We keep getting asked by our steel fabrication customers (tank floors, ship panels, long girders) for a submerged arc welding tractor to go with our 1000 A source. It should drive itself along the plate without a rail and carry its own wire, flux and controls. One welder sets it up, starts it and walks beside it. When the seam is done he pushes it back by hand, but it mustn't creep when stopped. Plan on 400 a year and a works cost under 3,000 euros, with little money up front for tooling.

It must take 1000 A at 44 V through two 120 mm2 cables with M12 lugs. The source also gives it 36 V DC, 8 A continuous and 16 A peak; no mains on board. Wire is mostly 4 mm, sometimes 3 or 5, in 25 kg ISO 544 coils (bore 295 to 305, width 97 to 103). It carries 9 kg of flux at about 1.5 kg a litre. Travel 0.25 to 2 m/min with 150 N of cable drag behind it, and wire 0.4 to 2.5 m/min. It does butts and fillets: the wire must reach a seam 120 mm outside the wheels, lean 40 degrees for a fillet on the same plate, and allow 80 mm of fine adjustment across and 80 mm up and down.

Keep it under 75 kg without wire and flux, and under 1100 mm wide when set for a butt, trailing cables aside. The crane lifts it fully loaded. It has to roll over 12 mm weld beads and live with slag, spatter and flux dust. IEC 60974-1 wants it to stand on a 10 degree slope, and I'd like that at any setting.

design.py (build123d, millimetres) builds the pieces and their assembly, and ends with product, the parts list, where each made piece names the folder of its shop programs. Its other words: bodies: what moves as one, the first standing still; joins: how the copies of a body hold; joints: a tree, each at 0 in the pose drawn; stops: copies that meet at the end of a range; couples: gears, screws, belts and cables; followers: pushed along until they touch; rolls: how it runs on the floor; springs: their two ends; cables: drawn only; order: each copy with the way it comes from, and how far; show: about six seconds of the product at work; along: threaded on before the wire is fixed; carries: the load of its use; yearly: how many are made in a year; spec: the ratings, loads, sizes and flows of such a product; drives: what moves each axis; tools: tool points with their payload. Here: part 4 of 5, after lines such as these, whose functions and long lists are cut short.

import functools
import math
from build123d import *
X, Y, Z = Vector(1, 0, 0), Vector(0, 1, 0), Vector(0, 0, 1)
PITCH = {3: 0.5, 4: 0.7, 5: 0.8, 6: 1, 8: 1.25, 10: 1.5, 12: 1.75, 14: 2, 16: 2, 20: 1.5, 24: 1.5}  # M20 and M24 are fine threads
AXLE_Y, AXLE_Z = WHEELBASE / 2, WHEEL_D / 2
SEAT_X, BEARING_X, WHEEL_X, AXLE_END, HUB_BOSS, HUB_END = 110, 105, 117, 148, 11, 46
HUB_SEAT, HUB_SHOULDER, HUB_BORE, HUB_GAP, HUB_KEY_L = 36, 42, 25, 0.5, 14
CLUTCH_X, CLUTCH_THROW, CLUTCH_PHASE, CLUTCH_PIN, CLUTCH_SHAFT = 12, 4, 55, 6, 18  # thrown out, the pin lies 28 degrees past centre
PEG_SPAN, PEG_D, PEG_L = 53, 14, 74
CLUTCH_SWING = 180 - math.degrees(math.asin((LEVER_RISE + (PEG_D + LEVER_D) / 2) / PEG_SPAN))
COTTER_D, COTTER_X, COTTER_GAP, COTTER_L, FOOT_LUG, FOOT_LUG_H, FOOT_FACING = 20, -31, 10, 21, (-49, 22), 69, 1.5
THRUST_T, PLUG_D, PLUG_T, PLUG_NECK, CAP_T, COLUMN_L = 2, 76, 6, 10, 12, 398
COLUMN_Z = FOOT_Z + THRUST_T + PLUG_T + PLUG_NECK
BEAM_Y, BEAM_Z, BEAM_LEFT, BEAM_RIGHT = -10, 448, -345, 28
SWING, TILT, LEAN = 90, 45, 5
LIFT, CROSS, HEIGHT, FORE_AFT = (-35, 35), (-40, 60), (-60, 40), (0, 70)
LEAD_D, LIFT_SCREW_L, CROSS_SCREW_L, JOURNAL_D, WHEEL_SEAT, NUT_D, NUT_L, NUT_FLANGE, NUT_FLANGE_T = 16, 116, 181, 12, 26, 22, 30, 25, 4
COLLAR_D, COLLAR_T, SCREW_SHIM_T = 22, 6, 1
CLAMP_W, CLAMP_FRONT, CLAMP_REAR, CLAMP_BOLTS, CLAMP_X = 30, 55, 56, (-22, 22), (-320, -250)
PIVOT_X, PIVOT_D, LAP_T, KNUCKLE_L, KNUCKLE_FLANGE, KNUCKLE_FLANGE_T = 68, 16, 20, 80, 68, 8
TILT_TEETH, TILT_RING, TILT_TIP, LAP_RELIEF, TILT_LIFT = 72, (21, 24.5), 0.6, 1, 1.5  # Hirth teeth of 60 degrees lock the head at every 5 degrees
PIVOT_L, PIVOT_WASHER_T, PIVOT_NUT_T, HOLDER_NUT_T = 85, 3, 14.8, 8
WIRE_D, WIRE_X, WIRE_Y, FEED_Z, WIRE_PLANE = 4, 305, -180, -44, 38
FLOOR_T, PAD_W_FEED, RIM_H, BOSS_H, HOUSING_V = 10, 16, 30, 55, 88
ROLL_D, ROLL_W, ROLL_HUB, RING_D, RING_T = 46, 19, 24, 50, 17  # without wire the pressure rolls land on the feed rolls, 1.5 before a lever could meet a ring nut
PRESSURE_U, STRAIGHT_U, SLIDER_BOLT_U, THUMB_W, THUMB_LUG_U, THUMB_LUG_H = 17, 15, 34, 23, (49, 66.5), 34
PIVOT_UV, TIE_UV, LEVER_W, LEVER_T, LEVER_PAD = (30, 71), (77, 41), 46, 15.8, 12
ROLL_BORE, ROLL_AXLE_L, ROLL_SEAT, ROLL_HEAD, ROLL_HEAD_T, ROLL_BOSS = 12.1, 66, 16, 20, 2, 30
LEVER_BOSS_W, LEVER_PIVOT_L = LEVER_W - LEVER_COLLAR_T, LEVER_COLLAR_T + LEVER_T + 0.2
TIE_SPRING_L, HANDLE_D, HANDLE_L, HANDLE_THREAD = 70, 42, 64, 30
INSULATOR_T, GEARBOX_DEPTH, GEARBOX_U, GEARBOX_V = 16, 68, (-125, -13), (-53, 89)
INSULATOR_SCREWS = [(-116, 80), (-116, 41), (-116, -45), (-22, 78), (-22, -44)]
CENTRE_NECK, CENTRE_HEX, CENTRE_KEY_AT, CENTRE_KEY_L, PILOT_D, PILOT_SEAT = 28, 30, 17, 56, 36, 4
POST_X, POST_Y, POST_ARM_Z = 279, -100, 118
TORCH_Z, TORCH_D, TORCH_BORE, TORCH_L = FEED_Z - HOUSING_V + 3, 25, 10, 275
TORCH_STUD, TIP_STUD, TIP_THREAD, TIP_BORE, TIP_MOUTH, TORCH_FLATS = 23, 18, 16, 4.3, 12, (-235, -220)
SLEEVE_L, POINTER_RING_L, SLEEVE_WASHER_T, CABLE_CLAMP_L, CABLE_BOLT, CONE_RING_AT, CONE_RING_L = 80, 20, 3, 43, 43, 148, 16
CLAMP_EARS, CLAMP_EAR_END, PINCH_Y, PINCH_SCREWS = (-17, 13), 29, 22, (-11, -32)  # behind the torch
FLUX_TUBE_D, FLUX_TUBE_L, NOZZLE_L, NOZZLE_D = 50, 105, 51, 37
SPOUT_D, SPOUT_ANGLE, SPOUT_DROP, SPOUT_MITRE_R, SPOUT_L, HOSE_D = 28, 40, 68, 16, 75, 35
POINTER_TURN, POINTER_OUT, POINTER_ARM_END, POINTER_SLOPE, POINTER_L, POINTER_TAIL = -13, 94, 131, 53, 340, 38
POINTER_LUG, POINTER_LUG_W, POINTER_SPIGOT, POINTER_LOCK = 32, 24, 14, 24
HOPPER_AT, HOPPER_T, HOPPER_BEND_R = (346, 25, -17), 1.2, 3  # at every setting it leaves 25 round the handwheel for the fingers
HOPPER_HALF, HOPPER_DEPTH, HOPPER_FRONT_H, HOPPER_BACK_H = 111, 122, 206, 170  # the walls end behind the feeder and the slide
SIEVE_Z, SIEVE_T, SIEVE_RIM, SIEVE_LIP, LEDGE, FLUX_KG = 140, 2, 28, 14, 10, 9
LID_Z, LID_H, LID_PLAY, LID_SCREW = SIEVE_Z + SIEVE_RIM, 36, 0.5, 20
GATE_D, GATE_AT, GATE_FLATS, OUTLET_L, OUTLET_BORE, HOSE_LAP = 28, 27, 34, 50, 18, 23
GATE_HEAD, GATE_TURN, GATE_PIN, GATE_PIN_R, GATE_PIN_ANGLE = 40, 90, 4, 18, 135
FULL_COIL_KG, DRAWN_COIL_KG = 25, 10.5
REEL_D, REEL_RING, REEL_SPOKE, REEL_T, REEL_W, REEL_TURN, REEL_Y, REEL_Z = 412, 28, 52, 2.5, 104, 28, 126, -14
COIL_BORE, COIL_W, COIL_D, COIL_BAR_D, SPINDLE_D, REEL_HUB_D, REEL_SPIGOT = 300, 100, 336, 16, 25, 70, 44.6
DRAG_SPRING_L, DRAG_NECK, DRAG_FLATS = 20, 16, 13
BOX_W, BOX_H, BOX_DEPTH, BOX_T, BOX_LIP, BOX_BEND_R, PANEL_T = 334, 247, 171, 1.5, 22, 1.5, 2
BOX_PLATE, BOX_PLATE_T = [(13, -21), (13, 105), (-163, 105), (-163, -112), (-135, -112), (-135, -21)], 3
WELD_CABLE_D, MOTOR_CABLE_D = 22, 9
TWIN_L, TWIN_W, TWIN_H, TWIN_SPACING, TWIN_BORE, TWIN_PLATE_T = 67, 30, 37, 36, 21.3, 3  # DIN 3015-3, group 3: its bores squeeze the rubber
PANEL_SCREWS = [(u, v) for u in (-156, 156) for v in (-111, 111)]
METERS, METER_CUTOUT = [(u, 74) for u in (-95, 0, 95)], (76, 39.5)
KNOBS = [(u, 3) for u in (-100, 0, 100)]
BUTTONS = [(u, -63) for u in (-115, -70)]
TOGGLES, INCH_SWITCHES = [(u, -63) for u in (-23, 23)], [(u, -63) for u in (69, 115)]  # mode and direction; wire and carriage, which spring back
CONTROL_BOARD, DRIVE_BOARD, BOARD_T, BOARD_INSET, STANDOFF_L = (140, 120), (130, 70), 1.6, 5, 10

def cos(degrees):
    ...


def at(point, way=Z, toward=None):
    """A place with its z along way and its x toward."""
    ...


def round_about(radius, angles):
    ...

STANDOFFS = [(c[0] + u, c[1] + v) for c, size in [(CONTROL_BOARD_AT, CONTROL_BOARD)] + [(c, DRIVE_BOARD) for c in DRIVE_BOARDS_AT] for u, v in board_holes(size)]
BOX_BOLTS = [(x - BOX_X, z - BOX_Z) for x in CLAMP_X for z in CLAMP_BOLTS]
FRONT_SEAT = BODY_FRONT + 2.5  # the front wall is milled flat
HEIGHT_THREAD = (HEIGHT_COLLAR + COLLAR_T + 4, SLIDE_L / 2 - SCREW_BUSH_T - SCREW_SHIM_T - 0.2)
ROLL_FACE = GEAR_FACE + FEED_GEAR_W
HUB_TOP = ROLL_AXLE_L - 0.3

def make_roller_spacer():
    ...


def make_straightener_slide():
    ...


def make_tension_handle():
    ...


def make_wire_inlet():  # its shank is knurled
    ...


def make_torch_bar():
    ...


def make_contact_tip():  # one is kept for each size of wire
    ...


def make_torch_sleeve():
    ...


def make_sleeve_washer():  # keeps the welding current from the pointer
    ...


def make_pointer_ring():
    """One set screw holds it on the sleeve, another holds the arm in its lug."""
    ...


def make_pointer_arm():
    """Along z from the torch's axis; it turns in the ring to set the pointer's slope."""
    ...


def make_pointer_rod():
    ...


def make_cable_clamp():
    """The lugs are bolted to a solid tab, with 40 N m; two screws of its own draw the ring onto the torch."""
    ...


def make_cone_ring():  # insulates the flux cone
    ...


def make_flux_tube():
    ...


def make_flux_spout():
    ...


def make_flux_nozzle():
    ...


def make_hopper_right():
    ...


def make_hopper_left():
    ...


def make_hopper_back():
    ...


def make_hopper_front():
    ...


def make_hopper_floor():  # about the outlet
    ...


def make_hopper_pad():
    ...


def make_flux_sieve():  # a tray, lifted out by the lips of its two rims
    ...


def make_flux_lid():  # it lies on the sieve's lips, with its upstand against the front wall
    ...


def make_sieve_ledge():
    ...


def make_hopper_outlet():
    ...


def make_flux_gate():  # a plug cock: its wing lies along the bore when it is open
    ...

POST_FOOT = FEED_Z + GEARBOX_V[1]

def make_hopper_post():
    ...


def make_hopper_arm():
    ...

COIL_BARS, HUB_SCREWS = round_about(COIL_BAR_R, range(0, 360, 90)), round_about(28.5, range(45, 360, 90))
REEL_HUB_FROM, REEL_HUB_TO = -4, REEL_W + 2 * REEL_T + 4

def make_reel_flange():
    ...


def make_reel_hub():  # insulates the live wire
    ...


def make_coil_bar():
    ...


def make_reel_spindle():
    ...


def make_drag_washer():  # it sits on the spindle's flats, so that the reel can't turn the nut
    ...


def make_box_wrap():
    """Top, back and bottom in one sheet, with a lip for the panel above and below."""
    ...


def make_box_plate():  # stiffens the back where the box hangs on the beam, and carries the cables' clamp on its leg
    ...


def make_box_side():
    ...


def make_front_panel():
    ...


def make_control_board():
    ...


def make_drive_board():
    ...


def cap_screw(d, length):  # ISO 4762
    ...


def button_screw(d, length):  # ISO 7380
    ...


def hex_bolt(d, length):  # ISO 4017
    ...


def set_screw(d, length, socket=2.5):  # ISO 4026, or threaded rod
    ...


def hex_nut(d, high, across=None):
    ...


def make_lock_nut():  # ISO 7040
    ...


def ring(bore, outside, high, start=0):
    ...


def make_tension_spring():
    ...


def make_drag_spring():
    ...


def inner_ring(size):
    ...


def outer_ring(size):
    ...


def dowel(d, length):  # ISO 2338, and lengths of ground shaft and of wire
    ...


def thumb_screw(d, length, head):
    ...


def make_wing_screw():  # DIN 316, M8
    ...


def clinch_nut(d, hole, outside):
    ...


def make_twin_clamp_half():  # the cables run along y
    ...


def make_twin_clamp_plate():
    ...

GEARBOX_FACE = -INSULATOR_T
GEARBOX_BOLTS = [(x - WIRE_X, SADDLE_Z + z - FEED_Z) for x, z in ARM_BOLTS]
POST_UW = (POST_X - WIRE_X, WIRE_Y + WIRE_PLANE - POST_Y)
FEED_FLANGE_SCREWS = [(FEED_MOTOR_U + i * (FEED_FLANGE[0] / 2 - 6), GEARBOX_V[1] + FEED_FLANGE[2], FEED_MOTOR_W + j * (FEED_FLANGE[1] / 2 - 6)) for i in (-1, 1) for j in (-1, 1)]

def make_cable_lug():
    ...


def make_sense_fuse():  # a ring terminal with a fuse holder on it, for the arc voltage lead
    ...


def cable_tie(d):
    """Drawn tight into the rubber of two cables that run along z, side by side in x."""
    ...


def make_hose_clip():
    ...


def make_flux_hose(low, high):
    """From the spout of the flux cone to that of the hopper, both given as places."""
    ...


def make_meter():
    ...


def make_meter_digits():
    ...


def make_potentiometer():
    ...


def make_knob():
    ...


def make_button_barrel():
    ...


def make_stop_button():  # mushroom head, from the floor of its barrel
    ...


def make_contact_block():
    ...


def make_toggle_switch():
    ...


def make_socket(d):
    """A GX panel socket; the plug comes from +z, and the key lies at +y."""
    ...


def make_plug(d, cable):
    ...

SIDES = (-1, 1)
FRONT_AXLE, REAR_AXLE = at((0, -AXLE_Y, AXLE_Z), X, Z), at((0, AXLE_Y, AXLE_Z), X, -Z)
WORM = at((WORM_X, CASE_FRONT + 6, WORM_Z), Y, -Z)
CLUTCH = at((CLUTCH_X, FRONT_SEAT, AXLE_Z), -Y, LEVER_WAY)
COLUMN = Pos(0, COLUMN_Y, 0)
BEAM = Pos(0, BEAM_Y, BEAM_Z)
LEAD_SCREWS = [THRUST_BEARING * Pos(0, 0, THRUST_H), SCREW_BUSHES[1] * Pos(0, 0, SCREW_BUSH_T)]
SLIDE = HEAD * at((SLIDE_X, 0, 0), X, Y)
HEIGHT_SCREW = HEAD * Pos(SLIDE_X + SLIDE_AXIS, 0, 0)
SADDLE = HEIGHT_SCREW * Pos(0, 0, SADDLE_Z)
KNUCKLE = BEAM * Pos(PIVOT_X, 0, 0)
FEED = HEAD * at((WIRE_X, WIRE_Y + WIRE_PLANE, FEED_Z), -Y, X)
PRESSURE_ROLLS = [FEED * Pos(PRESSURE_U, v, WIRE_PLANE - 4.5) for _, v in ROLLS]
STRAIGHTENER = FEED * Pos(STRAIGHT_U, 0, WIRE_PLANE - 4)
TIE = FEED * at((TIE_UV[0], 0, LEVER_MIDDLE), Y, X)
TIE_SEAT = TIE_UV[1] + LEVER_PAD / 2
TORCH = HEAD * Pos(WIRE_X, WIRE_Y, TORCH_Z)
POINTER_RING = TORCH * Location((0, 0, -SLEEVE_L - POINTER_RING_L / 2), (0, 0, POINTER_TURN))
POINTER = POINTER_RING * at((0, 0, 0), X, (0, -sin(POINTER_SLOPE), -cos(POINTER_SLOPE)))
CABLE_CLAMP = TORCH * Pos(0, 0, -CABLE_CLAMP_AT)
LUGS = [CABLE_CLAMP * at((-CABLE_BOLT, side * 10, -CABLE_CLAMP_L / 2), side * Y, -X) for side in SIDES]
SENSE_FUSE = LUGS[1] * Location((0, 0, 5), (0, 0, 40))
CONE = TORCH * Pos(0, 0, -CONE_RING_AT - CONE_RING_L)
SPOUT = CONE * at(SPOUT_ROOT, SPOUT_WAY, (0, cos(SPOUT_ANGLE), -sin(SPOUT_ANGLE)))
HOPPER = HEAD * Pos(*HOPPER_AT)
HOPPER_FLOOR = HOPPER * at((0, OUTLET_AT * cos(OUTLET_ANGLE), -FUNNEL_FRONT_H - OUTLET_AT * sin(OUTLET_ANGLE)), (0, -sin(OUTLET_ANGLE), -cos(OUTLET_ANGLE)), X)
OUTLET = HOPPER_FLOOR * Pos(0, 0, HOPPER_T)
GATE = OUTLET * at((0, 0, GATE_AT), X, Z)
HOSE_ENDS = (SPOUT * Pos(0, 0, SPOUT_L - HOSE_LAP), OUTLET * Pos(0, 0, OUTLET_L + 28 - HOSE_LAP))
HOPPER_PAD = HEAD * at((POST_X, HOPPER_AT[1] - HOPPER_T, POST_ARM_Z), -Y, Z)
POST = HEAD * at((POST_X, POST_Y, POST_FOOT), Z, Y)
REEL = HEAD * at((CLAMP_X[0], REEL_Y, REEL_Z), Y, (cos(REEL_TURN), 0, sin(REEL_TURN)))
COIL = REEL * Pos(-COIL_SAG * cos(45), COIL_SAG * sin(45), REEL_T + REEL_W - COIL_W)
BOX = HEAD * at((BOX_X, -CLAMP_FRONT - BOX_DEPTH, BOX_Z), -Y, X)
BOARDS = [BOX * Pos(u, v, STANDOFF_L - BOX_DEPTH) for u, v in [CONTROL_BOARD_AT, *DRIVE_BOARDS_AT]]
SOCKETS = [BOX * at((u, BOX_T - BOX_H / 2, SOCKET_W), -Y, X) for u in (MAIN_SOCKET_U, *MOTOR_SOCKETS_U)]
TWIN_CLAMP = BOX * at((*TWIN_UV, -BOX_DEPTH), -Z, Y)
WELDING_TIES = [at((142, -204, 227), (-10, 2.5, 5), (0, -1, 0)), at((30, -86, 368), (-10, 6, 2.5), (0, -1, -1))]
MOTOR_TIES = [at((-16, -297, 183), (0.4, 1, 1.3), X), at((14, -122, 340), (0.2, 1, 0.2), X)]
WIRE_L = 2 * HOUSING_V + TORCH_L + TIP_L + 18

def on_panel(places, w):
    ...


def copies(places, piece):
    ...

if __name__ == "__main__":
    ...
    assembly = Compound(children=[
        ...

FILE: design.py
        *copies([place * Pos(0, 0, 9) for place in PRESSURE_ROLLS] + [STRAIGHTENER * Pos(0, 0, -3.6)], make_roller_spacer()),  # Roller spacer
        FEED * Pos(0, 0, PAD_W_FEED) * make_straightener_slide(),  # Straightener slide-1
        STRAIGHTENER * outer_ring(6000),  # Straightener roll outer-1
        STRAIGHTENER * inner_ring(6000),  # Straightener roll inner-1
        STRAIGHTENER * Pos(0, 0, 8) * cap_screw(10, 25),  # Straightener roll screw-1
        FEED * Pos(SLIDER_BOLT_U, 0, PAD_W_FEED + 14.4) * cap_screw(6, 25),  # Straightener clamp screw-1
        FEED * at((73, 0, THUMB_W), X) * thumb_screw(8, 30, 30),  # Straightener thumb screw-1
        TIE * Pos(0, 0, TIE_SEAT + 11) * set_screw(8, 200, 0),  # Tie rod-1
        *copies([TIE * at((0, 0, side * TIE_SEAT), side * Z) for side in (1, -1)], ring(8.4, 16, 1.6)),  # Tie washer
        *copies([TIE * Pos(0, 0, TIE_SEAT + 1.6), TIE * at((0, 0, TIE_SEAT - LEVER_PAD), -Z)], hex_nut(8, 6.8)),  # Tie nut
        TIE * at((0, 0, -TIE_SEAT - 1.6), -Z) * make_tension_spring(),  # Tension spring-1
        TIE * at((0, 0, -TIE_SEAT - 1.6 - TIE_SPRING_L - HANDLE_THREAD), -Z) * make_tension_handle(),  # Tension handle-1
        FEED * at((0, HOUSING_V - 3, WIRE_PLANE), Y) * make_wire_inlet(),  # Wire inlet-1
        FEED * at((0, HOUSING_V + 10, WIRE_PLANE), -Y) * dowel(WIRE_D, WIRE_L),  # Welding wire-1

        TORCH * make_torch_bar(),  # Torch bar-1
        TORCH * Pos(0, 0, -TORCH_L) * make_contact_tip(),  # Contact tip-1
        TORCH * make_torch_sleeve(),  # Torch sleeve-1
        POINTER_RING * make_pointer_ring(),  # Pointer ring-1
        *copies([POINTER_RING * at(point, Y) for point in ((0, 20, 0), (POINTER_LOCK, POINTER_LUG_W / 2, 0))], set_screw(5, 5)),  # Pointer set screw
        CABLE_CLAMP * make_sleeve_washer(),  # Sleeve washer-1
        POINTER * make_pointer_arm(),  # Pointer arm-1
        POINTER * at((-POINTER_TAIL, 0, POINTER_OUT), X) * make_pointer_rod(),  # Pointer rod-1
        POINTER * Pos(0, 0, POINTER_OUT + 2 + 45) * thumb_screw(6, 45, 20),  # Pointer screw-1
        CABLE_CLAMP * make_cable_clamp(),  # Cable clamp-1
        *copies([CABLE_CLAMP * at((CLAMP_EARS[1], PINCH_Y, z), X) for z in PINCH_SCREWS], cap_screw(6, 30)),  # Pinch screw
        *copies(LUGS, make_cable_lug()),  # Cable lug
        LUGS[0] * Pos(0, 0, 5) * hex_bolt(12, 50),  # Lug bolt-1
        SENSE_FUSE * make_sense_fuse(),  # Sense fuse-1
        LUGS[1] * Pos(0, 0, 6) * ring(12.2, 21.1, 2.5),  # Lug lock washer-1
        LUGS[1] * Pos(0, 0, 8.5) * hex_nut(12, 10.8),  # Lug nut-1
        CONE * make_cone_ring(),  # Cone ring-1
        CONE * at((TORCH_D / 2 + 12, 0, CONE_RING_L / 2), X) * set_screw(6, 12),  # Cone set screw-1
        CONE * make_flux_tube(),  # Flux tube-1
        *copies([CONE * at((side * FLUX_TUBE_D / 2, 0, -7), side * X) for side in SIDES], button_screw(4, 10)),  # Cone screw
        SPOUT * make_flux_spout(),  # Flux spout-1
        CONE * Pos(0, 0, -FLUX_TUBE_L) * make_flux_nozzle(),  # Flux nozzle-1
        Location() * make_flux_hose(*HOSE_ENDS),  # Flux hose-1
        *copies([place * Pos(0, 0, 10) for place in HOSE_ENDS], make_hose_clip()),  # Hose clip

        HOPPER * at((0, 0, 0), -Y, X) * make_hopper_front(),  # Hopper front-1
        HOPPER * at((-HOPPER_HALF, 0, 0), -X, -Y) * make_hopper_left(),  # Hopper left-1
        HOPPER * at((HOPPER_HALF, 0, 0), X, Y) * make_hopper_right(),  # Hopper right-1
        HOPPER * at((0, HOPPER_DEPTH, 0), Y, -X) * make_hopper_back(),  # Hopper back-1
        HOPPER_FLOOR * make_hopper_floor(),  # Hopper floor-1
        OUTLET * make_hopper_outlet(),  # Hopper outlet-1
        HOPPER_PAD * make_hopper_pad(),  # Hopper pad-1
        HOPPER_PAD * Pos(0, 0, 4) * make_hopper_arm(),  # Hopper arm-1
        *copies([HOPPER * Pos(side * (HOPPER_HALF - LEDGE / 2), HOPPER_DEPTH / 2, SIEVE_Z - LEDGE / 2) for side in SIDES], make_sieve_ledge()),  # Sieve ledge
        HOPPER * Pos(0, HOPPER_DEPTH / 2, SIEVE_Z) * make_flux_sieve(),  # Flux sieve-1
        HOPPER * Pos(0, 0, LID_Z) * make_flux_lid(),  # Flux lid-1
        HOPPER * at((0, HOPPER_T, LID_Z + LID_SCREW), Y) * hex_nut(8, 6.5, 14),  # Lid nut-1
        HOPPER * at((0, -HOPPER_T, LID_Z + LID_SCREW), -Y, X) * make_wing_screw(),  # Lid screw-1
        GATE * make_flux_gate(),  # Flux gate-1
        GATE * Pos(*round_about(GATE_PIN_R, [GATE_PIN_ANGLE])[0], GATE_FLATS / 2 - 7.5) * dowel(GATE_PIN, 12),  # Gate pin-1
        GATE * at((0, 0, -GATE_FLATS / 2), -Z) * ring(13, 37, 3),  # Gate washer-1
        GATE * at((0, 0, -GATE_FLATS / 2 - 3), -Z) * ring(13, 24, 0.5),  # Gate wave washer-1
        GATE * at((0, 0, -GATE_FLATS / 2 - 3.5), -Z) * make_lock_nut(),  # Gate nut-1
        POST * make_hopper_post(),  # Hopper post-1
        POST * hex_nut(16, 8),  # Post nut-1
        POST * Pos(0, 0, POST_ARM_Z - POST_FOOT + 22) * make_wing_screw(),  # Wing screw-1

        REEL * make_reel_spindle(),  # Reel spindle-1
        REEL * make_reel_hub(),  # Reel hub-1
        *copies([REEL, REEL * Pos(0, 0, REEL_T + REEL_W)], make_reel_flange()),  # Reel flange
        *copies([REEL * Pos(x, y, REEL_T) for x, y in COIL_BARS], make_coil_bar()),  # Coil bar
        *copies([REEL * at((x, y, 0), -Z) for x, y in COIL_BARS], button_screw(8, 16)),  # Reel screw
        *copies([REEL * Pos(x, y, REEL_W + 2 * REEL_T) for x, y in COIL_BARS], make_wing_screw()),  # Reel wing screw
        *copies([REEL * at((x, y, 0), -Z) for x, y in HUB_SCREWS], button_screw(5, 16)),  # Hub screw
        COIL * ring(COIL_BORE, COIL_D, COIL_W),  # Wire coil-1
        REEL * Pos(0, 0, REEL_HUB_TO) * make_drag_washer(),  # Drag washer-1
        REEL * Pos(0, 0, REEL_HUB_TO + 4) * make_drag_spring(),  # Drag spring-1
        REEL * Pos(0, 0, REEL_HUB_TO + 4 + DRAG_SPRING_L) * ring(13, 24, 2.5),  # Drag nut washer-1
        REEL * Pos(0, 0, REEL_HUB_TO + 6.5 + DRAG_SPRING_L) * make_lock_nut(),  # Drag nut-1

        BOX * make_box_wrap(),  # Box wrap-1
        *copies([BOX * at((side * (BOX_W / 2 - BOX_T), 0, -BOX_DEPTH / 2), side * X, -side * Z) for side in SIDES], make_box_side()),  # Box side
        BOX * Pos(0, 0, BOX_T - BOX_DEPTH) * make_box_plate(),  # Box plate-1
        *copies(on_panel(BOX_BOLTS, BOX_PLATE_T + BOX_T - BOX_DEPTH), button_screw(8, 20)),  # Box screw
        *copies([BOX * at((u, v, -BOX_T), -Z) for u, v in PANEL_SCREWS], clinch_nut(4, 5.4, 7.9)),  # Clinch nut
        *copies([TWIN_CLAMP, TWIN_CLAMP * at((0, 0, TWIN_H), -Z, X)], make_twin_clamp_half()),  # Twin clamp half
        TWIN_CLAMP * Pos(0, 0, TWIN_H) * make_twin_clamp_plate(),  # Twin clamp plate-1
        TWIN_CLAMP * Pos(0, 0, TWIN_H + TWIN_PLATE_T) * hex_bolt(8, 55),  # Twin clamp bolt-1
        TWIN_CLAMP * at((0, 0, -BOX_T - BOX_PLATE_T), -Z) * hex_nut(8, 6.8),  # Twin clamp nut-1
        BOX * make_front_panel(),  # Front panel-1
        *copies(on_panel(PANEL_SCREWS, PANEL_T), button_screw(4, 10)),  # Panel screw
        *copies(on_panel(STANDOFFS, -BOX_DEPTH), ring(3, 4.2, STANDOFF_L)),  # Standoff
        BOARDS[0] * make_control_board(),  # Control board-1
        *copies(BOARDS[1:], make_drive_board()),  # Drive board
        *copies(on_panel(STANDOFFS, STANDOFF_L + BOARD_T - BOX_DEPTH), button_screw(3, 8)),  # Board screw
        *copies(on_panel(METERS, PANEL_T), make_meter()),  # Meter
        *copies(on_panel(METERS, PANEL_T), make_meter_digits()),  # Meter digits
        *copies(on_panel(KNOBS, 0), make_potentiometer()),  # Potentiometer
        *copies(on_panel(KNOBS, PANEL_T), hex_nut(8, 2, 11)),  # Potentiometer nut
        *copies(on_panel(KNOBS, PANEL_T + 0.5), make_knob()),  # Knob
        *copies(on_panel(KNOBS, PANEL_T + 22.5), dowel(17, 1.5)),  # Knob cap
        on_panel(BUTTONS, PANEL_T)[0] * make_button_barrel(),  # Button barrel-1
        on_panel(BUTTONS, PANEL_T)[1] * make_button_barrel(),  # Stop barrel-1
        on_panel(BUTTONS, PANEL_T + 5)[0] * dowel(25, 7),  # Start button-1
        on_panel(BUTTONS, PANEL_T + 5)[1] * make_stop_button(),  # Stop button-1
        on_panel(BUTTONS, -6)[0] * ring(22, 28, 6),  # Button nut-1
        on_panel(BUTTONS, -6)[1] * ring(22, 28, 6),  # Stop nut-1
        on_panel(BUTTONS, PANEL_T)[0] * make_contact_block(),  # Contact block-1
        on_panel(BUTTONS, PANEL_T)[1] * make_contact_block(),  # Stop contact block-1
        *copies(on_panel(TOGGLES, 0), make_toggle_switch()),  # Toggle switch
        *copies(on_panel(TOGGLES, PANEL_T), hex_nut(12, 2.5, 15)),  # Toggle nut
        *copies(on_panel(INCH_SWITCHES, 0), make_toggle_switch()),  # Inch switch
        *copies(on_panel(INCH_SWITCHES, PANEL_T), hex_nut(12, 2.5, 15)),  # Inch switch nut
        SOCKETS[0] * make_socket(30),  # Control socket-1
        SOCKETS[0] * Pos(0, 0, BOX_T) * hex_nut(30, 2.4, 34),  # Control socket nut-1
        SOCKETS[0] * make_plug(30, 16),  # Control plug-1
        *copies(SOCKETS[1:], make_socket(20)),  # Motor socket
        *copies([place * Pos(0, 0, BOX_T) for place in SOCKETS[1:]], hex_nut(20, 2.4, 23)),  # Motor socket nut
        *copies(SOCKETS[1:], make_plug(20, MOTOR_CABLE_D)),  # Motor plug
        *copies(WELDING_TIES, cable_tie(WELD_CABLE_D)),  # Welding cable tie
        *copies(MOTOR_TIES, cable_tie(MOTOR_CABLE_D)),  # Motor cable tie
    ])


# ---------------------------------------------------------------- the product

def spot(place, x=0, y=0, z=0):
    return [round(c, 3) for c in (place * Pos(x, y, z)).position]


def way(vector):
    """A direction; of a place, its z."""
    return [round(c, 5) for c in (vector.z_axis.direction if isinstance(vector, Location) else Vector(vector).normalized())]


def each(piece, *numbers):
    """The names of copies 1 to n, or from the first number to the second."""
    return [f"{piece}-{n}" for n in range(numbers[0] if len(numbers) > 1 else 1, numbers[-1] + 1)]


def one(*pieces):
    return [f"{piece}-1" for piece in pieces]


def thread(male, d, start, end, pitch=None):
    ends = [list(p) if isinstance(p, tuple) else [0, 0, p] for p in (start, end)]
    return {"male": male, "d": d, "pitch": pitch or PITCH[d], "from": ends[0], "to": ends[1]}


def made(material, finish, *threads):
    return {"material": material, "finish": finish, **({"threads": list(threads)} if threads else {})}


def unit(name, material, finish, grams, *threads, **more):
    return {"bought": name, "material": material, "finish": finish, "grams": grams, **({"threads": list(threads)} if threads else {}), **more}


def put(names, direction=None, travel=30, **more):
    return {"put": [names] if isinstance(names, str) else names, **({"from": way(direction), "travel": travel} if direction is not None else {}), **more}


def group(name, *steps):
    return {"group": name, "steps": list(steps)}


def bearing(name, n=1):
    return [f"{name} outer-{n}", f"{name} inner-{n}"]


def joint(name, kind, on, moves, place, limits=None, axis=None, **more):
    return {"name": name, "type": kind, "on": on, "moves": moves, "at": spot(place), "axis": way(place if axis is None else axis), **({"range": list(limits)} if limits else {}), **more}


def via(body, place, x=0, y=0, z=0, heading=None):
    """A point of a cable, with its heading in that place's axes."""
    return [body, spot(place, x, y, z)] + ([way((place * Pos(heading)).position - place.position)] if heading is not None else [])


def cable(d, *points, finish="black rubber"):
    return {"d": d, "finish": finish, "through": list(points)}


STEEL, S355, C45, ALLOY_STEEL = "mild steel S235", "structural steel S355", "steel C45", "alloy steel 42CrMo4"
SHEET, ALUMINIUM, CAST_ALUMINIUM = "steel DC01", "aluminium 6061-T6", "aluminium A356"
FREE_CUTTING, BRONZE, BRASS, ACETAL, PHENOLIC = "free-cutting steel 11SMnPb30", "phosphor bronze", "brass C360", "acetal (POM)", "phenolic laminate"
BLUE, CREAM, GREY, WHITE, BLACK, ZINC, DARK = "#1d4f9f paint", "#dad2a6 paint", "#7089a6 paint", "#eef3f6 paint", "#17191c paint", "zinc steel", "blackened steel"
BLACK_PLASTIC, RED_PLASTIC = "#16171a plastic", "#c8202a plastic"

MADE = {
    "Carriage body": made(CAST_ALUMINIUM, BLUE, *[thread(False, 8, (CLUTCH_X + s * PEG_SPAN, FRONT_SEAT, AXLE_Z), (CLUTCH_X + s * PEG_SPAN, FRONT_SEAT + 12, AXLE_Z)) for s in SIDES]),
    **{f"{name} cover": made("aluminium 5052-H32", "aluminium") for name in ("Nose", "Middle", "Deck")}, "Bottom cover": made(SHEET, BLUE),
    "Bearing housing": made(ALUMINIUM, "aluminium"), **dict.fromkeys(("Front axle", "Rear axle"), made(C45, "steel", *[thread(False, 8, s * AXLE_END, s * (AXLE_END - 16)) for s in SIDES])),
    "Axle spacer": made(FREE_CUTTING, "steel"), "Spring seat": made(FREE_CUTTING, "steel"),
    "Wheel hub": made(ALUMINIUM, "aluminium"), "Tyre": made("rubber NR", "#2b2b2b rubber"), "Wheel washer": made(FREE_CUTTING, ZINC),
    "Clutch hub": made(C45, "steel"), "Worm case": made(ALUMINIUM, "aluminium"), "Case shim": made("stainless steel 304", "steel"), "Worm pan": made(ALUMINIUM, "aluminium"),
    "Clutch sleeve": made(C45, "steel"), "Clutch spring": made("spring steel", "steel"), "Chain guide": made(ACETAL, "white plastic"),
    "Clutch bush": made(FREE_CUTTING, DARK, thread(False, 5, (18, 0, 13), (CLUTCH_SHAFT / 2, 0, 13))), "Clutch shaft": made(C45, DARK), "Clutch lever": made(STEEL, ZINC),
    "Stop peg": made(FREE_CUTTING, DARK, thread(True, 8, -2.5, -12)),
    "Column foot": made("cast iron", BLUE), "Thrust washer": made(BRONZE, "bronze"),
    "Column plug": made(STEEL, "chrome"), "Column tube": made(STEEL, "chrome"), "Column cap": made(STEEL, "chrome", thread(False, 12, CAP_T, -12)),
    "Lock pad": made(BRASS, "brass"), "Lock cotter": made(BRASS, "brass"), "Cotter nut": made(BRASS, "brass", thread(False, 10, COTTER_GAP / 2 + COTTER_L, COTTER_GAP / 2)),
    "Cross block": made(ALUMINIUM, BLACK), "Guide key": made(C45, DARK),
    "Screw bracket": made(ALUMINIUM, BLACK), "Nut bracket": made(ALUMINIUM, BLACK), "Handwheel": made(ALUMINIUM, BLACK),
    "Lead screw": made(C45, "steel", thread(True, LEAD_D, COLLAR_T + 4, LIFT_SCREW_L)), "Cross screw": made(C45, "steel", thread(True, LEAD_D, COLLAR_T + 4, CROSS_SCREW_L)),
    "Lead nut": made(BRONZE, "bronze", thread(False, LEAD_D, -NUT_FLANGE_T, NUT_L - 2)),
    "Beam tube": made(STEEL, "chrome"), "Beam tongue": made(S355, "chrome"), "Knuckle": made(C45, DARK),
    "Beam clamp": made(ALUMINIUM, BLACK, thread(False, 16, (CLAMP_REAR, REEL_Z, 0), (CLAMP_REAR - 22, REEL_Z, 0))),
    "Pivot bolt": made(ALLOY_STEEL, DARK, thread(True, PIVOT_D, -41, -PIVOT_L)), "Rod holder": made(FREE_CUTTING, ZINC, thread(False, PIVOT_D, 0, 20)),
    "Guide rod": made(S355, ZINC), "Guide eye": made(ACETAL, "white plastic"),
    "Swivel ring": made(STEEL, DARK), "Slide base": made(ALUMINIUM, BLACK), "Slide end": made(ALUMINIUM, BLACK), "Saddle": made(ALUMINIUM, BLACK), "Slide cover": made("aluminium 5052-H32", BLACK),
    "Height screw": made(C45, "steel", thread(True, LEAD_D, *HEIGHT_THREAD)), "Feeder arm": made(S355, BLACK),
    "Insulator": made(PHENOLIC, "#e6e4d2 plastic"),
    "Feeder housing": made(CAST_ALUMINIUM, CREAM, thread(False, 20, (0, 3 - HOUSING_V, WIRE_PLANE), (0, 3 + TORCH_STUD - HOUSING_V, WIRE_PLANE))),
    "Pilot ring": made(PHENOLIC, "#5a4630 plastic"), "Centre hub": made("PA6-GF30", BLACK_PLASTIC), "Centre gear": made(C45, DARK), "Hub cap": made(ACETAL, "#d9c45a plastic"),
    "Roll gear": made(BRONZE, "bronze", thread(True, ROLL_HUB, ROLL_FACE + ROLL_W + 2, HUB_TOP)), "Feed roll": made("tool steel O1", "steel"),
    "Roll axle": made(ALLOY_STEEL, DARK, thread(False, 6, ROLL_AXLE_L, ROLL_AXLE_L - 15)), "Lever pivot": made(ALLOY_STEEL, DARK, thread(False, 5, LEVER_PIVOT_L, LEVER_PIVOT_L - 12)),
    "Ring nut": made(FREE_CUTTING, ZINC, thread(False, ROLL_HUB, 0, RING_T)), "Pressure lever": made(STEEL, ZINC), "Roller spacer": made(FREE_CUTTING, ZINC),
    "Straightener slide": made(STEEL, ZINC), "Tension spring": made("spring steel", "steel"), "Tension handle": made(ALUMINIUM, BLACK, thread(False, 8, -HANDLE_THREAD, 0)), "Wire inlet": made(C45, "steel"),
    "Torch bar": made("copper", "copper", thread(True, 20, 3, TORCH_STUD), thread(False, TIP_THREAD, -TORCH_L, TIP_STUD + 2 - TORCH_L)), "Contact tip": made("copper", "copper", thread(True, TIP_THREAD, 4, TIP_STUD)),
    "Torch sleeve": made(PHENOLIC, BLACK_PLASTIC), "Sleeve washer": made(PHENOLIC, BLACK_PLASTIC), "Pointer ring": made(STEEL, ZINC),
    "Pointer arm": made(ALUMINIUM, BLACK), "Pointer rod": made("stainless steel 304", "steel"),
    "Cable clamp": made(BRASS, "brass"), "Cone ring": made(PHENOLIC, "#5a4630 plastic"),
    "Flux tube": made("brass C260", "brass"), "Flux spout": made("brass C260", "brass"), "Flux nozzle": made(BRASS, "brass"),
    **{f"Hopper {wall}": made(SHEET, BLUE) for wall in ("front", "left", "right", "back", "floor")},
    "Hopper outlet": made(STEEL, BLUE), "Hopper pad": made(STEEL, BLUE), "Hopper arm": made(S355, BLUE), "Sieve ledge": made(STEEL, BLUE),
    "Flux sieve": made("stainless steel 304", "steel"), "Flux lid": made(SHEET, BLUE), "Flux gate": made(BRASS, "brass", thread(True, 12, -GATE_FLATS / 2 - 20, -GATE_FLATS / 2)), "Hopper post": made(ALLOY_STEEL, DARK, thread(True, 16, -20, 10)),
    "Reel spindle": made(C45, ZINC, thread(True, 16, CLAMP_REAR - REEL_Y - 4, CLAMP_REAR - REEL_Y - 20), thread(True, 12, REEL_HUB_TO + 45, REEL_HUB_TO + 8)), "Reel hub": made(ACETAL, BLACK_PLASTIC),
    "Reel flange": made(SHEET, CREAM), "Coil bar": made(ALUMINIUM, "aluminium", thread(False, 8, 0, 16), thread(False, 8, REEL_W, REEL_W - 16)), "Drag washer": made(STEEL, ZINC), "Drag spring": made("spring steel", "steel"),
    "Box wrap": made(SHEET, GREY), "Box side": made(SHEET, GREY), "Box plate": made(STEEL, GREY), "Front panel": made(SHEET, WHITE),
    "Control board": made("FR4", "green"), "Drive board": made("FR4", "green"),
}
# Set screws and the screws of keys, rolls, levers and coil bars go in with thread locker, which is not listed
STANDARD = {
    "ISO7380 M4x10": ["Cover screw", "Panel screw", "Cone screw", "Slide cover screw"], "ISO7380 M5x10": ["Lever end screw"], "ISO7380 M5x12": ["Bottom screw"], "ISO7380 M5x16": ["Hub screw", "Key screw"], "ISO7380 M3x8": ["Board screw"],
    "ISO7380 M8x16": ["Reel screw"], "ISO7380 M8x20": ["Box screw"], "ISO7380 M10x25": ["Pressure roll screw"], "ISO10642 M6x16": ["Housing screw"],
    "ISO4017 M8x25": ["Guide bolt"], "ISO4017 M8x35": ["Wheel bolt"], "ISO4017 M8x55": ["Twin clamp bolt"], "ISO4017 M10x35": ["Foot bolt"], "ISO4017 M10x25": ["Arm bolt"], "ISO4017 M12x50": ["Lug bolt"],
    "ISO4762 M4x16": ["Pan screw"], "ISO4762 M4x60": ["Motor screw"], "ISO4762 M5x16": ["Insulator screw"], "ISO4762 M6x16": ["Centre screw", "Roll screw"], "ISO4762 M6x20": ["Feeder screw"],
    "ISO4762 M6x25": ["Case screw", "End screw", "Straightener clamp screw"], "ISO4762 M6x30": ["Pinch screw"], "ISO4762 M8x20": ["Gearbox screw"],
    "ISO4762 M8x25": ["Bracket screw", "Clamp screw", "Swivel screw"], "ISO4762 M10x25": ["Straightener roll screw"],
    "ISO4026 M4x8": ["Eye screw"], "ISO4026 M5x5": ["Worm set screw", "Pointer set screw"], "ISO4026 M5x16": ["Bush screw"],
    "ISO4026 M6x8": ["Handwheel screw", "Lever screw", "Rod screw"], "ISO4026 M6x12": ["Cone set screw"], "ISO4035 M16": ["Holder nut", "Post nut"], "DIN137 M12": ["Gate wave washer"],
    "ISO4032 M5": ["Bush nut"], "ISO4032 M10": ["Foot nut"], "ISO4032 M12": ["Lug nut"], "ISO4032 M16": ["Pivot nut"], "ISO4032 M8": ["Tie nut", "Twin clamp nut"], "ISO7040 M12": ["Gate nut", "Drag nut"],
    "ISO7089 M8": ["Tie washer"], "ISO7089 M12": ["Drag nut washer"], "ISO7089 M16": ["Pivot washer"], "ROD M8x200": ["Tie rod"],
    "ISO2338 10x18": ["Tilt pin"], "ISO2338 8x22": ["Swing pin"], "ISO2338 6x20": ["Case pin"], "ISO2338 4x12": ["Gate pin"],
    "CLINCH M4": ["Clinch nut"], "STANDOFF M3x10": ["Standoff"], "GLAND M16": ["Cable gland"],
    **{f"BEARING {size}": [f"{name} {part}" for name in uses for part in ("outer", "inner")]
       for size, uses in {6004: ["Axle bearing"], 6000: ["Worm front bearing", "Straightener roll"], 6002: ["Worm rear bearing"], 6200: ["Pressure roll"]}.items()},
}
BRIGHT = ("Cover screw", "Panel screw", "Case screw", "Cone screw", "Reel screw", "Swivel screw", "Insulator screw", "Straightener roll screw", "Lever end screw", "Tie rod")
TRAVEL_UNIT = "DC gear motor 36 V 2.5 A 60 W, 3000 rpm, spur gearhead 12.5:1, frame 60"
FEED_UNIT = "DC wire feed motor 36 V 5.5 A 150 W, 3000 rpm, two-stage worm gearbox 138:1"
METER, KNOB = "digital panel meter 79 x 43, 3 red digits, 5 V 0.3 W", "control knob 31 x 24 with cap, push-on, for a 6 mm shaft"
BUTTON = "industrial push button 22 mm, momentary, flush, 1 NO 1 NC, 10 A"
MUSHROOM = "emergency stop button 22 mm, latching red mushroom head 40 mm, turned to release, 1 NO 1 NC, 10 A"
POT, TOGGLE = "rotary potentiometer 24 mm, 10k linear, shaft 20, M8", "bat handle toggle switch, 12 mm bush, 3 positions, 2 poles, 15 A"
INCH = "bat handle toggle switch, 12 mm bush, momentary (on)-off-(on), 2 poles, 15 A"
GX30, GX20 = "keyed round panel socket 30 mm, rear mounted, 10 pins, 15 A", "keyed round panel socket 20 mm, rear mounted, 4 pins, 15 A"
TWIN, THRUST_UNIT = "twin clamp DIN 3015-3, group 3, ribbed bores 21.3, polypropylene, with cover plate", "thrust ball bearing of size 51101, bore 12, outside 26, height 9, its cage lying on the seat"
UNITS = {
    "Travel motor": unit(TRAVEL_UNIT, "steel", BLACK, 1550), "Travel motor shaft": unit(TRAVEL_UNIT, "steel", "steel", 15),
    "Feed motor": unit(FEED_UNIT, "steel", BLACK, 4400, *[thread(False, 5, (u, v, GEARBOX_FACE), (u, v, GEARBOX_FACE - 12)) for u, v in INSULATOR_SCREWS],
                       *[thread(False, 8, (u, v, GEARBOX_FACE - GEARBOX_DEPTH), (u, v, GEARBOX_FACE - GEARBOX_DEPTH + 14)) for u, v in GEARBOX_BOLTS],
                       *[thread(False, 4, (u, v, w), (u, v - 12, w)) for u, v, w in FEED_FLANGE_SCREWS],
                       thread(False, 16, (POST_UW[0], GEARBOX_V[1], POST_UW[1]), (POST_UW[0], GEARBOX_V[1] - 23, POST_UW[1]))),
    "Feed motor shaft": unit(FEED_UNIT, "steel", "steel", 140, thread(False, 6, 48, 32)), "Feed motor screw": unit(FEED_UNIT, "steel", ZINC, 1.5, thread(True, 4, 0, -10)),
    "Worm": unit("worm of a matched gear set, module 1.5, one start, right hand, pitch circle 20, case-hardened and ground", "steel", "steel", 134, thread(False, 5, (7.9, 0, 60), (4, 0, 60))),
    "Worm wheel": unit("worm wheel of a matched gear set, module 1.5, 40 teeth, throated, bronze CuSn12, bore 36, keyway 6, for 40 N m at peak", "bronze", "bronze", 250),
    "Sprocket": unit("sprocket 06B-1, 15 teeth, bore 20, keyway 6", "steel", DARK, 145), "Chain": unit("roller chain 06B-1, simplex, 98 pitches", "steel", "steel", 380),
    **{name: unit(f"parallel key DIN6885 A {w} x {w} x {length}, steel C45", "steel", "steel", round(w * w * length / 135, 1))
       for name, w, length in (("Wheel key", 6, 25), ("Sprocket key", 6, 20), ("Sleeve key", 6, 32), ("Hub key", 6, HUB_KEY_L), ("Centre key", 5, CENTRE_KEY_L), ("Roll key", 4, 10))},
    "Clutch pin": unit("hardened dowel pin 6 m6 x 28, steel, ISO 8734", "steel", "steel", 6),
    "Lifting eye": unit("lifting eye M12 x 20, ring 40, forged", "steel", ZINC, 110, thread(True, 12, 0, -20)),
    "Tube plug": unit("ribbed tube plug for round tube 50 x 5", "LDPE", BLACK_PLASTIC, 12),
    "Clamping lever": unit("adjustable clamping lever M10 x 20, lever 78 mm, zinc", "zinc", BLACK, 120, thread(True, 10, 0, -20)),
    "Swing lever": unit("adjustable clamping lever M10 x 50, lever 78 mm, zinc", "zinc", BLACK, 135, thread(True, 10, 0, -50)),
    "Tube bush": unit("wrapped composite bush 50 x 55 x 20, PTFE-lined", "steel", "steel", 62), "Hub bush": unit("wrapped composite bush 22 x 25 x 20, PTFE-lined", "steel", "steel", 16),
    "Screw bush": unit("flanged composite bush 12 x 14 x 12, flange 20, PTFE-lined", "steel", "steel", 5),
    "Thrust bearing seat": unit(THRUST_UNIT, "bearing steel 100Cr6", "steel", 13.6), "Thrust bearing washer": unit(THRUST_UNIT, "bearing steel 100Cr6", "steel", 8.4),
    "Slide rod": unit("hardened and ground shaft 16 h6 x 190", "steel", "chrome", 300), "Slide bush": unit("wrapped composite bush 16 x 18 x 20", "steel", "steel", 8),
    "Arm washer": unit("large washer M10, 10.5 x 30 x 2.5", "steel", ZINC, 12), "Centre washer": unit("thick washer M6, 6.4 x 20 x 3", "steel", ZINC, 7),
    "Roll washer": unit("thick washer M6, 6.4 x 20 x 3", "steel", DARK, 7), "Lever washer": unit("large washer M5, 5.3 x 15 x 1.2", "steel", ZINC, 1.5),
    "Axle shim": unit("shim ring DIN 988, 30 x 42 x 0.5", "steel", "steel", 2.7), "Screw shim": unit("shim ring DIN 988, 12 x 18 x 1", "steel", "steel", 1.1),
    "Gate washer": unit("large washer M12, 13 x 37 x 3", "steel", ZINC, 22),
    **{f"{name} lock washer": unit(f"spring lock washer {size}", "steel", ZINC, grams) for name, size, grams in (
        ("Centre", "M6, DIN 127 B, 6.1 x 11.8 x 1.6", 0.8), ("Wheel", "M8, DIN 127 B, 8.1 x 14.8 x 2", 1.6), ("Lug", "M12, DIN 127 B, 12.2 x 21.1 x 2.5", 3.8))},
    "Twin clamp half": unit(TWIN, "PP", BLACK_PLASTIC, 16), "Twin clamp plate": unit(TWIN, "steel", ZINC, 42),
    "Welding cable tie": unit("cable tie 4.8 x 160, PA66", "PA6", "white plastic", 1, flexible=True), "Motor cable tie": unit("cable tie 4.8 x 120, PA66", "PA6", "white plastic", 0.5, flexible=True),
    "Straightener thumb screw": unit("knurled thumb screw M8 x 30, with collar, head 30 x 19.5", "brass", "brass", 88, thread(True, 8, 0, -30)),

    "Pointer screw": unit("knurled thumb screw M6 x 45, with collar, head 20 x 13", "steel", ZINC, 30, thread(True, 6, 0, -45)),
    "Lid nut": unit("hexagon weld nut M8, 14 x 6.5", "steel", "steel", 6, thread(False, 8, 0, 6.5)),
    **dict.fromkeys(("Wing screw", "Reel wing screw", "Lid screw"), unit("wing screw M8 x 16, DIN 316, zinc steel", "steel", ZINC, 25, thread(True, 8, 0, -16))),
    "Cable lug": unit("tubular cable lug 120 mm2, M12", "copper", "copper", 85), "Sense fuse": unit("in-line fuse holder on an M12 ring terminal, with fuse 0.5 A 250 V", "PA6", BLACK_PLASTIC, 9),
    "Flux hose": unit("rubber hose 28 x 35", "rubber", "black rubber", 130, tube=HOSE_D), "Hose clip": unit("worm drive hose clip 25 to 40, band 9", "steel", ZINC, 16),
    "Welding wire": unit("copper-coated welding wire 4 mm", "steel", "copper", 50, prop=True),
    "Wire coil": unit("coil of welding wire 4 mm, 300 x 100, part used", "steel", "#a9744f paint", 1000 * DRAWN_COIL_KG, prop=True),
    "Meter": unit(METER, "ABS", BLACK_PLASTIC, 45), "Meter digits": unit(METER, "acrylic", "#ff2a2a plastic", 1),
    "Potentiometer": unit(POT, "steel", "steel", 20, thread(True, 8, 0, 8, 0.75)), "Potentiometer nut": unit(POT, "steel", ZINC, 1, thread(False, 8, 0, 2, 0.75)),
    "Knob": unit(KNOB, "ABS", BLACK_PLASTIC, 9), "Knob cap": unit(KNOB, "ABS", RED_PLASTIC, 0.4),
    "Button barrel": unit(BUTTON, "zinc", "chrome", 25, thread(True, 22, -2, -14, 1)), "Button nut": unit(BUTTON, "PA6", BLACK_PLASTIC, 2, thread(False, 22, 0, 6, 1)),
    "Start button": unit(BUTTON, "PA6", "#139a6a plastic", 3), "Contact block": unit(BUTTON, "PA6", BLACK_PLASTIC, 22),
    "Stop barrel": unit(MUSHROOM, "zinc", "chrome", 25, thread(True, 22, -2, -14, 1)), "Stop nut": unit(MUSHROOM, "PA6", BLACK_PLASTIC, 2, thread(False, 22, 0, 6, 1)),
    "Stop button": unit(MUSHROOM, "PA6", RED_PLASTIC, 15), "Stop contact block": unit(MUSHROOM, "PA6", BLACK_PLASTIC, 22),
    "Toggle switch": unit(TOGGLE, "steel", "chrome", 28, thread(True, 12, 0, 12, 0.75)), "Toggle nut": unit(TOGGLE, "brass", "chrome", 2, thread(False, 12, 0, 2.5, 0.75)),
    "Inch switch": unit(INCH, "steel", "chrome", 28, thread(True, 12, 0, 12, 0.75)), "Inch switch nut": unit(INCH, "brass", "chrome", 2, thread(False, 12, 0, 2.5, 0.75)),
    "Control socket": unit(GX30, "zinc", "chrome", 45, thread(True, 30, 0, 13, 1)), "Control socket nut": unit(GX30, "zinc", "chrome", 5, thread(False, 30, 0, 2.4, 1)),
    "Control plug": unit("keyed round cable plug 30 mm, 10 pins, 15 A, with cable clamp", "zinc", "chrome", 95, thread(False, 30, 4, 13, 1)),
    "Motor socket": unit(GX20, "zinc", "chrome", 20, thread(True, 20, 0, 13, 1)), "Motor socket nut": unit(GX20, "zinc", "chrome", 2, thread(False, 20, 0, 2.4, 1)),
    "Motor plug": unit("keyed round cable plug 20 mm, 4 pins, 15 A, with cable clamp", "zinc", "chrome", 45, thread(False, 20, 4, 13, 1)),
}

HOPPER_PARTS = one(*[f"Hopper {part}" for part in ("front", "left", "right", "back", "floor", "outlet", "pad", "arm")]) + each("Sieve ledge", 2)
PANEL_PARTS = [name for piece, n in (("Meter", 3), ("Meter digits", 3), ("Potentiometer", 3), ("Potentiometer nut", 3), ("Knob", 3), ("Knob cap", 3), ("Button barrel", 1), ("Stop barrel", 1), ("Start button", 1),
                                     ("Stop button", 1), ("Button nut", 1), ("Stop nut", 1), ("Contact block", 1), ("Stop contact block", 1), ("Toggle switch", 2), ("Toggle nut", 2), ("Inch switch", 2), ("Inch switch nut", 2),
                                     ("Front panel", 1), ("Panel screw", 4)) for name in each(piece, n)]
BOX_PARTS = [name for piece, n in (("Box wrap", 1), ("Box side", 2), ("Box plate", 1), ("Box screw", 4), ("Clinch nut", 4), ("Twin clamp half", 2), ("Twin clamp plate", 1), ("Twin clamp bolt", 1), ("Twin clamp nut", 1),
                                   ("Standoff", 12), ("Control board", 1), ("Drive board", 2), ("Board screw", 12), ("Control socket", 1),
                                   ("Control socket nut", 1), ("Control plug", 1), ("Motor socket", 2), ("Motor socket nut", 2), ("Motor plug", 2)) for name in each(piece, n)]


def axle_parts(n):
    return [f"{piece}-{n}" for piece in ("Axle spacer", "Sprocket key", "Sprocket")] + [
        name for piece in ("Axle bearing inner", "Wheel key", "Wheel hub", "Tyre", "Wheel washer", "Wheel lock washer", "Wheel bolt") for name in each(piece, 2 * n - 1, 2 * n)]


BODIES = {
    "carriage": one("Carriage body"),
    "front axle": one("Front axle", "Sleeve key", "Clutch spring", "Spring seat") + axle_parts(1),
    "rear axle": one("Rear axle") + axle_parts(2),
    "worm": one("Worm", "Worm front bearing inner", "Worm rear bearing inner", "Worm set screw", "Travel motor shaft"),
    "worm wheel": one("Worm wheel", "Clutch hub", "Hub key") + each("Hub bush", 2),
    "clutch sleeve": one("Clutch sleeve"),
    "clutch lever": one("Clutch shaft", "Clutch pin", "Clutch lever", "Lever screw"),
    "column": one("Column plug", "Column tube", "Column cap", "Lifting eye", "Screw bracket", "Bracket screw", "Screw bush", "Thrust bearing seat"),
    "lift screw": one("Lead screw", "Handwheel", "Handwheel screw", "Thrust bearing washer"),
    "cross block": one("Cross block", "Lead nut") + each("Tube bush", 4) + each("Screw bush", 2, 3) + each("Guide key", 2) + each("Key screw", 4) + each("Lock pad", 2) + each("Clamping lever", 2),
    "beam": one("Beam tube", "Tube plug", "Beam tongue", "Tilt pin", "Pivot bolt", "Holder nut", "Rod holder", "Guide rod", "Rod screw", "Guide eye", "Eye screw",
                "Reel spindle", "Drag washer", "Drag spring", "Drag nut washer", "Drag nut", "Nut bracket")
    + ["Lead nut-2", "Bracket screw-2", "Welding cable tie-2"] + each("Motor cable tie", 2) + each("Beam clamp", 2) + each("Clamp screw", 2) + BOX_PARTS + PANEL_PARTS,
    "cross screw": ["Cross screw-1", "Handwheel-2", "Handwheel screw-2"],
    "reel": one("Reel hub", "Wire coil") + each("Reel flange", 2) + each("Coil bar", 4) + each("Reel screw", 4) + each("Reel wing screw", 4) + each("Hub screw", 4),
    "pivot nut": one("Pivot nut", "Pivot washer"),
    "knuckle": one("Knuckle"),
    "slide": one("Swivel ring", "Slide base") + ["Tilt pin-2"] + each("Swivel screw", 4) + each("Slide end", 2) + each("End screw", 4) + each("Slide rod", 2)
    + each("Screw bush", 4, 5) + each("Slide cover", 2) + each("Slide cover screw", 4),
    "height screw": one("Height screw", "Screw shim") + each("Handwheel", 3, 4) + each("Handwheel screw", 3, 4),
    "saddle": one("Saddle", "Arm washer", "Arm bolt") + ["Lead nut-3"] + each("Slide bush", 4),
    "feeder": one("Feeder arm", "Feed motor", "Pilot ring", "Insulator", "Feeder housing", "Straightener slide", "Straightener roll inner", "Straightener roll screw", "Straightener clamp screw",
                  "Straightener thumb screw", "Wire inlet", "Welding wire", "Torch bar", "Contact tip", "Torch sleeve", "Pointer ring", "Pointer arm", "Pointer screw", "Cable clamp",
                  "Sleeve washer", "Lug bolt", "Lug lock washer", "Lug nut", "Cone ring", "Cone set screw", "Flux tube", "Flux spout", "Flux nozzle", "Flux hose", "Flux sieve", "Flux lid", "Lid nut", "Lid screw", "Hopper post", "Post nut", "Wing screw",
                  "Sense fuse", "Gate pin", "Welding cable tie")
    + HOPPER_PARTS + ["Roller spacer-3"] + each("Gearbox screw", 4) + each("Feed motor screw", 4) + each("Insulator screw", 5) + each("Feeder screw", 4)
    + [name for piece in ("Roll axle", "Roll washer", "Roll screw", "Lever pivot", "Lever washer", "Lever end screw", "Pinch screw", "Cable lug", "Cone screw", "Hose clip", "Pointer set screw") for name in each(piece, 2)],
    "centre gear": one("Feed motor shaft", "Centre key", "Centre hub", "Centre gear", "Centre washer", "Centre lock washer", "Centre screw", "Hub cap"),
    "upper roll": one("Roll gear", "Roll key", "Feed roll", "Ring nut"),
    "lower roll": ["Roll gear-2", "Roll key-2", "Feed roll-2", "Ring nut-2"],
    "upper lever": one("Pressure lever", "Pressure roll inner", "Pressure roll screw", "Roller spacer", "Tie rod", "Tie washer", "Tension handle", "Tension spring") + each("Tie nut", 2),  # the tie rod rocks a little in its fork
    "lower lever": ["Pressure lever-2", "Pressure roll inner-2", "Pressure roll screw-2", "Roller spacer-2"],
    "tie washer": ["Tie washer-2"],
    "upper pressure roll": ["Pressure roll outer-1"], "lower pressure roll": ["Pressure roll outer-2"], "straightener roll": ["Straightener roll outer-1"],
    "pointer": one("Pointer rod"),
    "gate": one("Flux gate", "Gate washer", "Gate wave washer", "Gate nut"),
}

JOINS = [
    *[[f"Tyre-{n}", f"Wheel hub-{n}", "glue"] for n in range(1, 5)],
    ["Clutch bush-1", "Carriage body-1", "press"], ["Clutch pin-1", "Clutch shaft-1", "press"], ["Swing pin-1", "Carriage body-1", "press"],
    *[[name, "Clutch hub-1", "press"] for name in each("Hub bush", 2) + one("Worm wheel")],
    ["Column plug-1", "Column tube-1", "weld"], ["Column cap-1", "Column tube-1", "weld"], ["Beam tongue-1", "Beam tube-1", "weld"],
    ["Screw bracket-1", "Column tube-1", "clamp"], ["Nut bracket-1", "Beam tube-1", "clamp"], ["Beam clamp-1", "Beam tube-1", "clamp"], ["Beam clamp-2", "Beam tube-1", "clamp"],
    ["Lead nut-1", "Cross block-1", "press"], ["Lead nut-2", "Nut bracket-1", "press"], ["Lead nut-3", "Saddle-1", "press"],
    *[[name, "Cross block-1", "press"] for name in each("Tube bush", 4) + each("Screw bush", 2, 3)], ["Screw bush-1", "Screw bracket-1", "press"],
    ["Pivot bolt-1", "Beam tongue-1", "press"], ["Tilt pin-1", "Beam tongue-1", "press"], ["Tilt pin-2", "Slide base-1", "press"],
    *[[name, "Saddle-1", "press"] for name in each("Slide bush", 4)], ["Screw bush-4", "Slide end-1", "press"], ["Screw bush-5", "Slide end-2", "press"],
    *[[name, "Worm case-1", "press"] for name in each("Case pin", 2)], *[[name, "Feeder housing-1", "press"] for name in each("Roll axle", 2) + each("Lever pivot", 2)],
    ["Tube plug-1", "Beam tube-1", "press"], ["Hub cap-1", "Centre hub-1", "press"], ["Wire inlet-1", "Feeder housing-1", "press"], ["Cable clamp-1", "Torch bar-1", "clamp"],
    ["Centre gear-1", "Centre hub-1", "glue"], ["Gate pin-1", "Hopper outlet-1", "press"],
    ["Flux spout-1", "Flux tube-1", "solder"], ["Flux nozzle-1", "Flux tube-1", "solder"],  # silver-brazed with a torch: soft solder would melt by the arc
    ["Hose clip-1", "Flux hose-1", "clamp"], ["Hose clip-2", "Flux hose-1", "clamp"],
    *[[f"Hopper {a}-1", f"Hopper {b}-1", "weld"] for a, b in (("left", "front"), ("right", "front"), ("back", "left"), ("back", "right"), ("floor", "front"), ("floor", "left"), ("floor", "right"),
                                                              ("floor", "back"), ("outlet", "floor"), ("pad", "front"), ("arm", "pad"))],
    ["Lid nut-1", "Flux lid-1", "weld"],
    ["Sieve ledge-1", "Hopper left-1", "weld"], ["Sieve ledge-2", "Hopper right-1", "weld"], ["Flux sieve-1", "Sieve ledge-1", "rests"], ["Flux sieve-1", "Sieve ledge-2", "rests"],
    *[[name, "Box wrap-1", "weld"] for name in each("Box side", 2) + one("Box plate")],  # the plate is spot welded
    *[[name, "Box wrap-1", "press"] for name in each("Clinch nut", 4) + each("Standoff", 12)],
    *[[name, "Front panel-1", "snap"] for name in each("Meter", 3)], *[[f"Knob-{n}", f"Potentiometer-{n}", "press"] for n in (1, 2, 3)],  # the knobs are pushed onto splines
    *[[f"Meter digits-{n}", f"Meter-{n}", "glue"] for n in (1, 2, 3)],  # they come as one unit
]

LEAD = PITCH[LEAD_D] / 360  # millimetres a degree
RAISED = {"lift screw": -LIFT[1] / LEAD, "height screw": -HEIGHT[1] / LEAD}
# The teeth hold the head while its nut is only slack. To tilt it, the nozzle is rested on a block, the nut is backed off to its stop, and the teeth are parted
UNLOCKED = {"pivot nut": TILT_LIFT / LEAD, "head tilt.slide": TILT_LIFT}
# With the beam across, the tip reaches the plate at head tilts up to 20 degrees outward. For a fillet the column is swung and both tilts are used:
# with beam and feeder run out and the lift down, the wire then meets the plate at about 45 degrees, 240 outside the tyres, and sticks out 33
FILLET = {"swing": -55, "head tilt.turn": 25, "torch tilt": 45}
FLAT_HEIGHT, FILLET_HEIGHT = 17, -47


def welding(runs):
    return {"travel": 180 * runs, "wire feed": 540 * runs, "reel": 540 * runs * ROLL_D / COIL_D}


JOINTS = [
    joint("front axle", "hinge", "carriage", "front axle", FRONT_AXLE),
    joint("rear axle", "hinge", "carriage", "rear axle", REAR_AXLE),
    joint("travel", "hinge", "carriage", "worm wheel", FRONT_AXLE),
    joint("worm", "hinge", "carriage", "worm", WORM),
    joint("clutch", "hinge", "carriage", "clutch lever", CLUTCH, (0, CLUTCH_SWING), holds_by=["Clutch pin-1", "Clutch sleeve-1"]),
    joint("sleeve", "slide", "front axle", "clutch sleeve", FRONT_AXLE, (0, CLUTCH_THROW * (1 + cos(CLUTCH_PHASE)))),
    joint("swing", "hinge", "carriage", "column", COLUMN * Pos(0, 0, COLUMN_Z), (-SWING, 0), after=RAISED, holds_by=["Lock cotter-1", "Column tube-1"]),
    joint("lift screw", "hinge", "column", "lift screw", LEAD_SCREWS[0], [-h / LEAD for h in LIFT[::-1]], after={"height screw": RAISED["height screw"]}),
    joint("lift", "slide", "column", "cross block", COLUMN * Pos(0, 0, BEAM_Z), LIFT),
    joint("cross", "slide", "cross block", "beam", BEAM, CROSS, X),
    joint("cross screw", "hinge", "cross block", "cross screw", LEAD_SCREWS[1], [h / LEAD for h in CROSS]),
    joint("reel", "hinge", "beam", "reel", REEL, holds_by=["Drag washer-1", "Reel hub-1"]),
    joint("pivot nut", "screw", "beam", "pivot nut", KNUCKLE, (0, UNLOCKED["pivot nut"]), -Y, pitch=PITCH[PIVOT_D]),
    joint("head tilt", "turn-slide", "beam", "knuckle", KNUCKLE, None, -Y, range={"slide": [0, TILT_LIFT], "turn": [-TILT, TILT]}, holds_by=["Knuckle-1", "Beam tongue-1"],
          after={**RAISED, **UNLOCKED, "swing": -SWING, "cross screw": CROSS[1] / LEAD, "fore and aft": FORE_AFT[1], "pointer.slide": 100}),
    joint("torch tilt", "hinge", "knuckle", "slide", SLIDE, (LEAN - TILT, LEAN + TILT), after={**RAISED, "pointer.slide": 100}, holds_by=["Swivel ring-1", "Knuckle-1"]),
    joint("height screw", "hinge", "slide", "height screw", HEIGHT_SCREW, [-h / LEAD for h in HEIGHT[::-1]], after={"lift screw": RAISED["lift screw"], "torch tilt": -10}),
    joint("height", "slide", "slide", "saddle", SADDLE, HEIGHT),
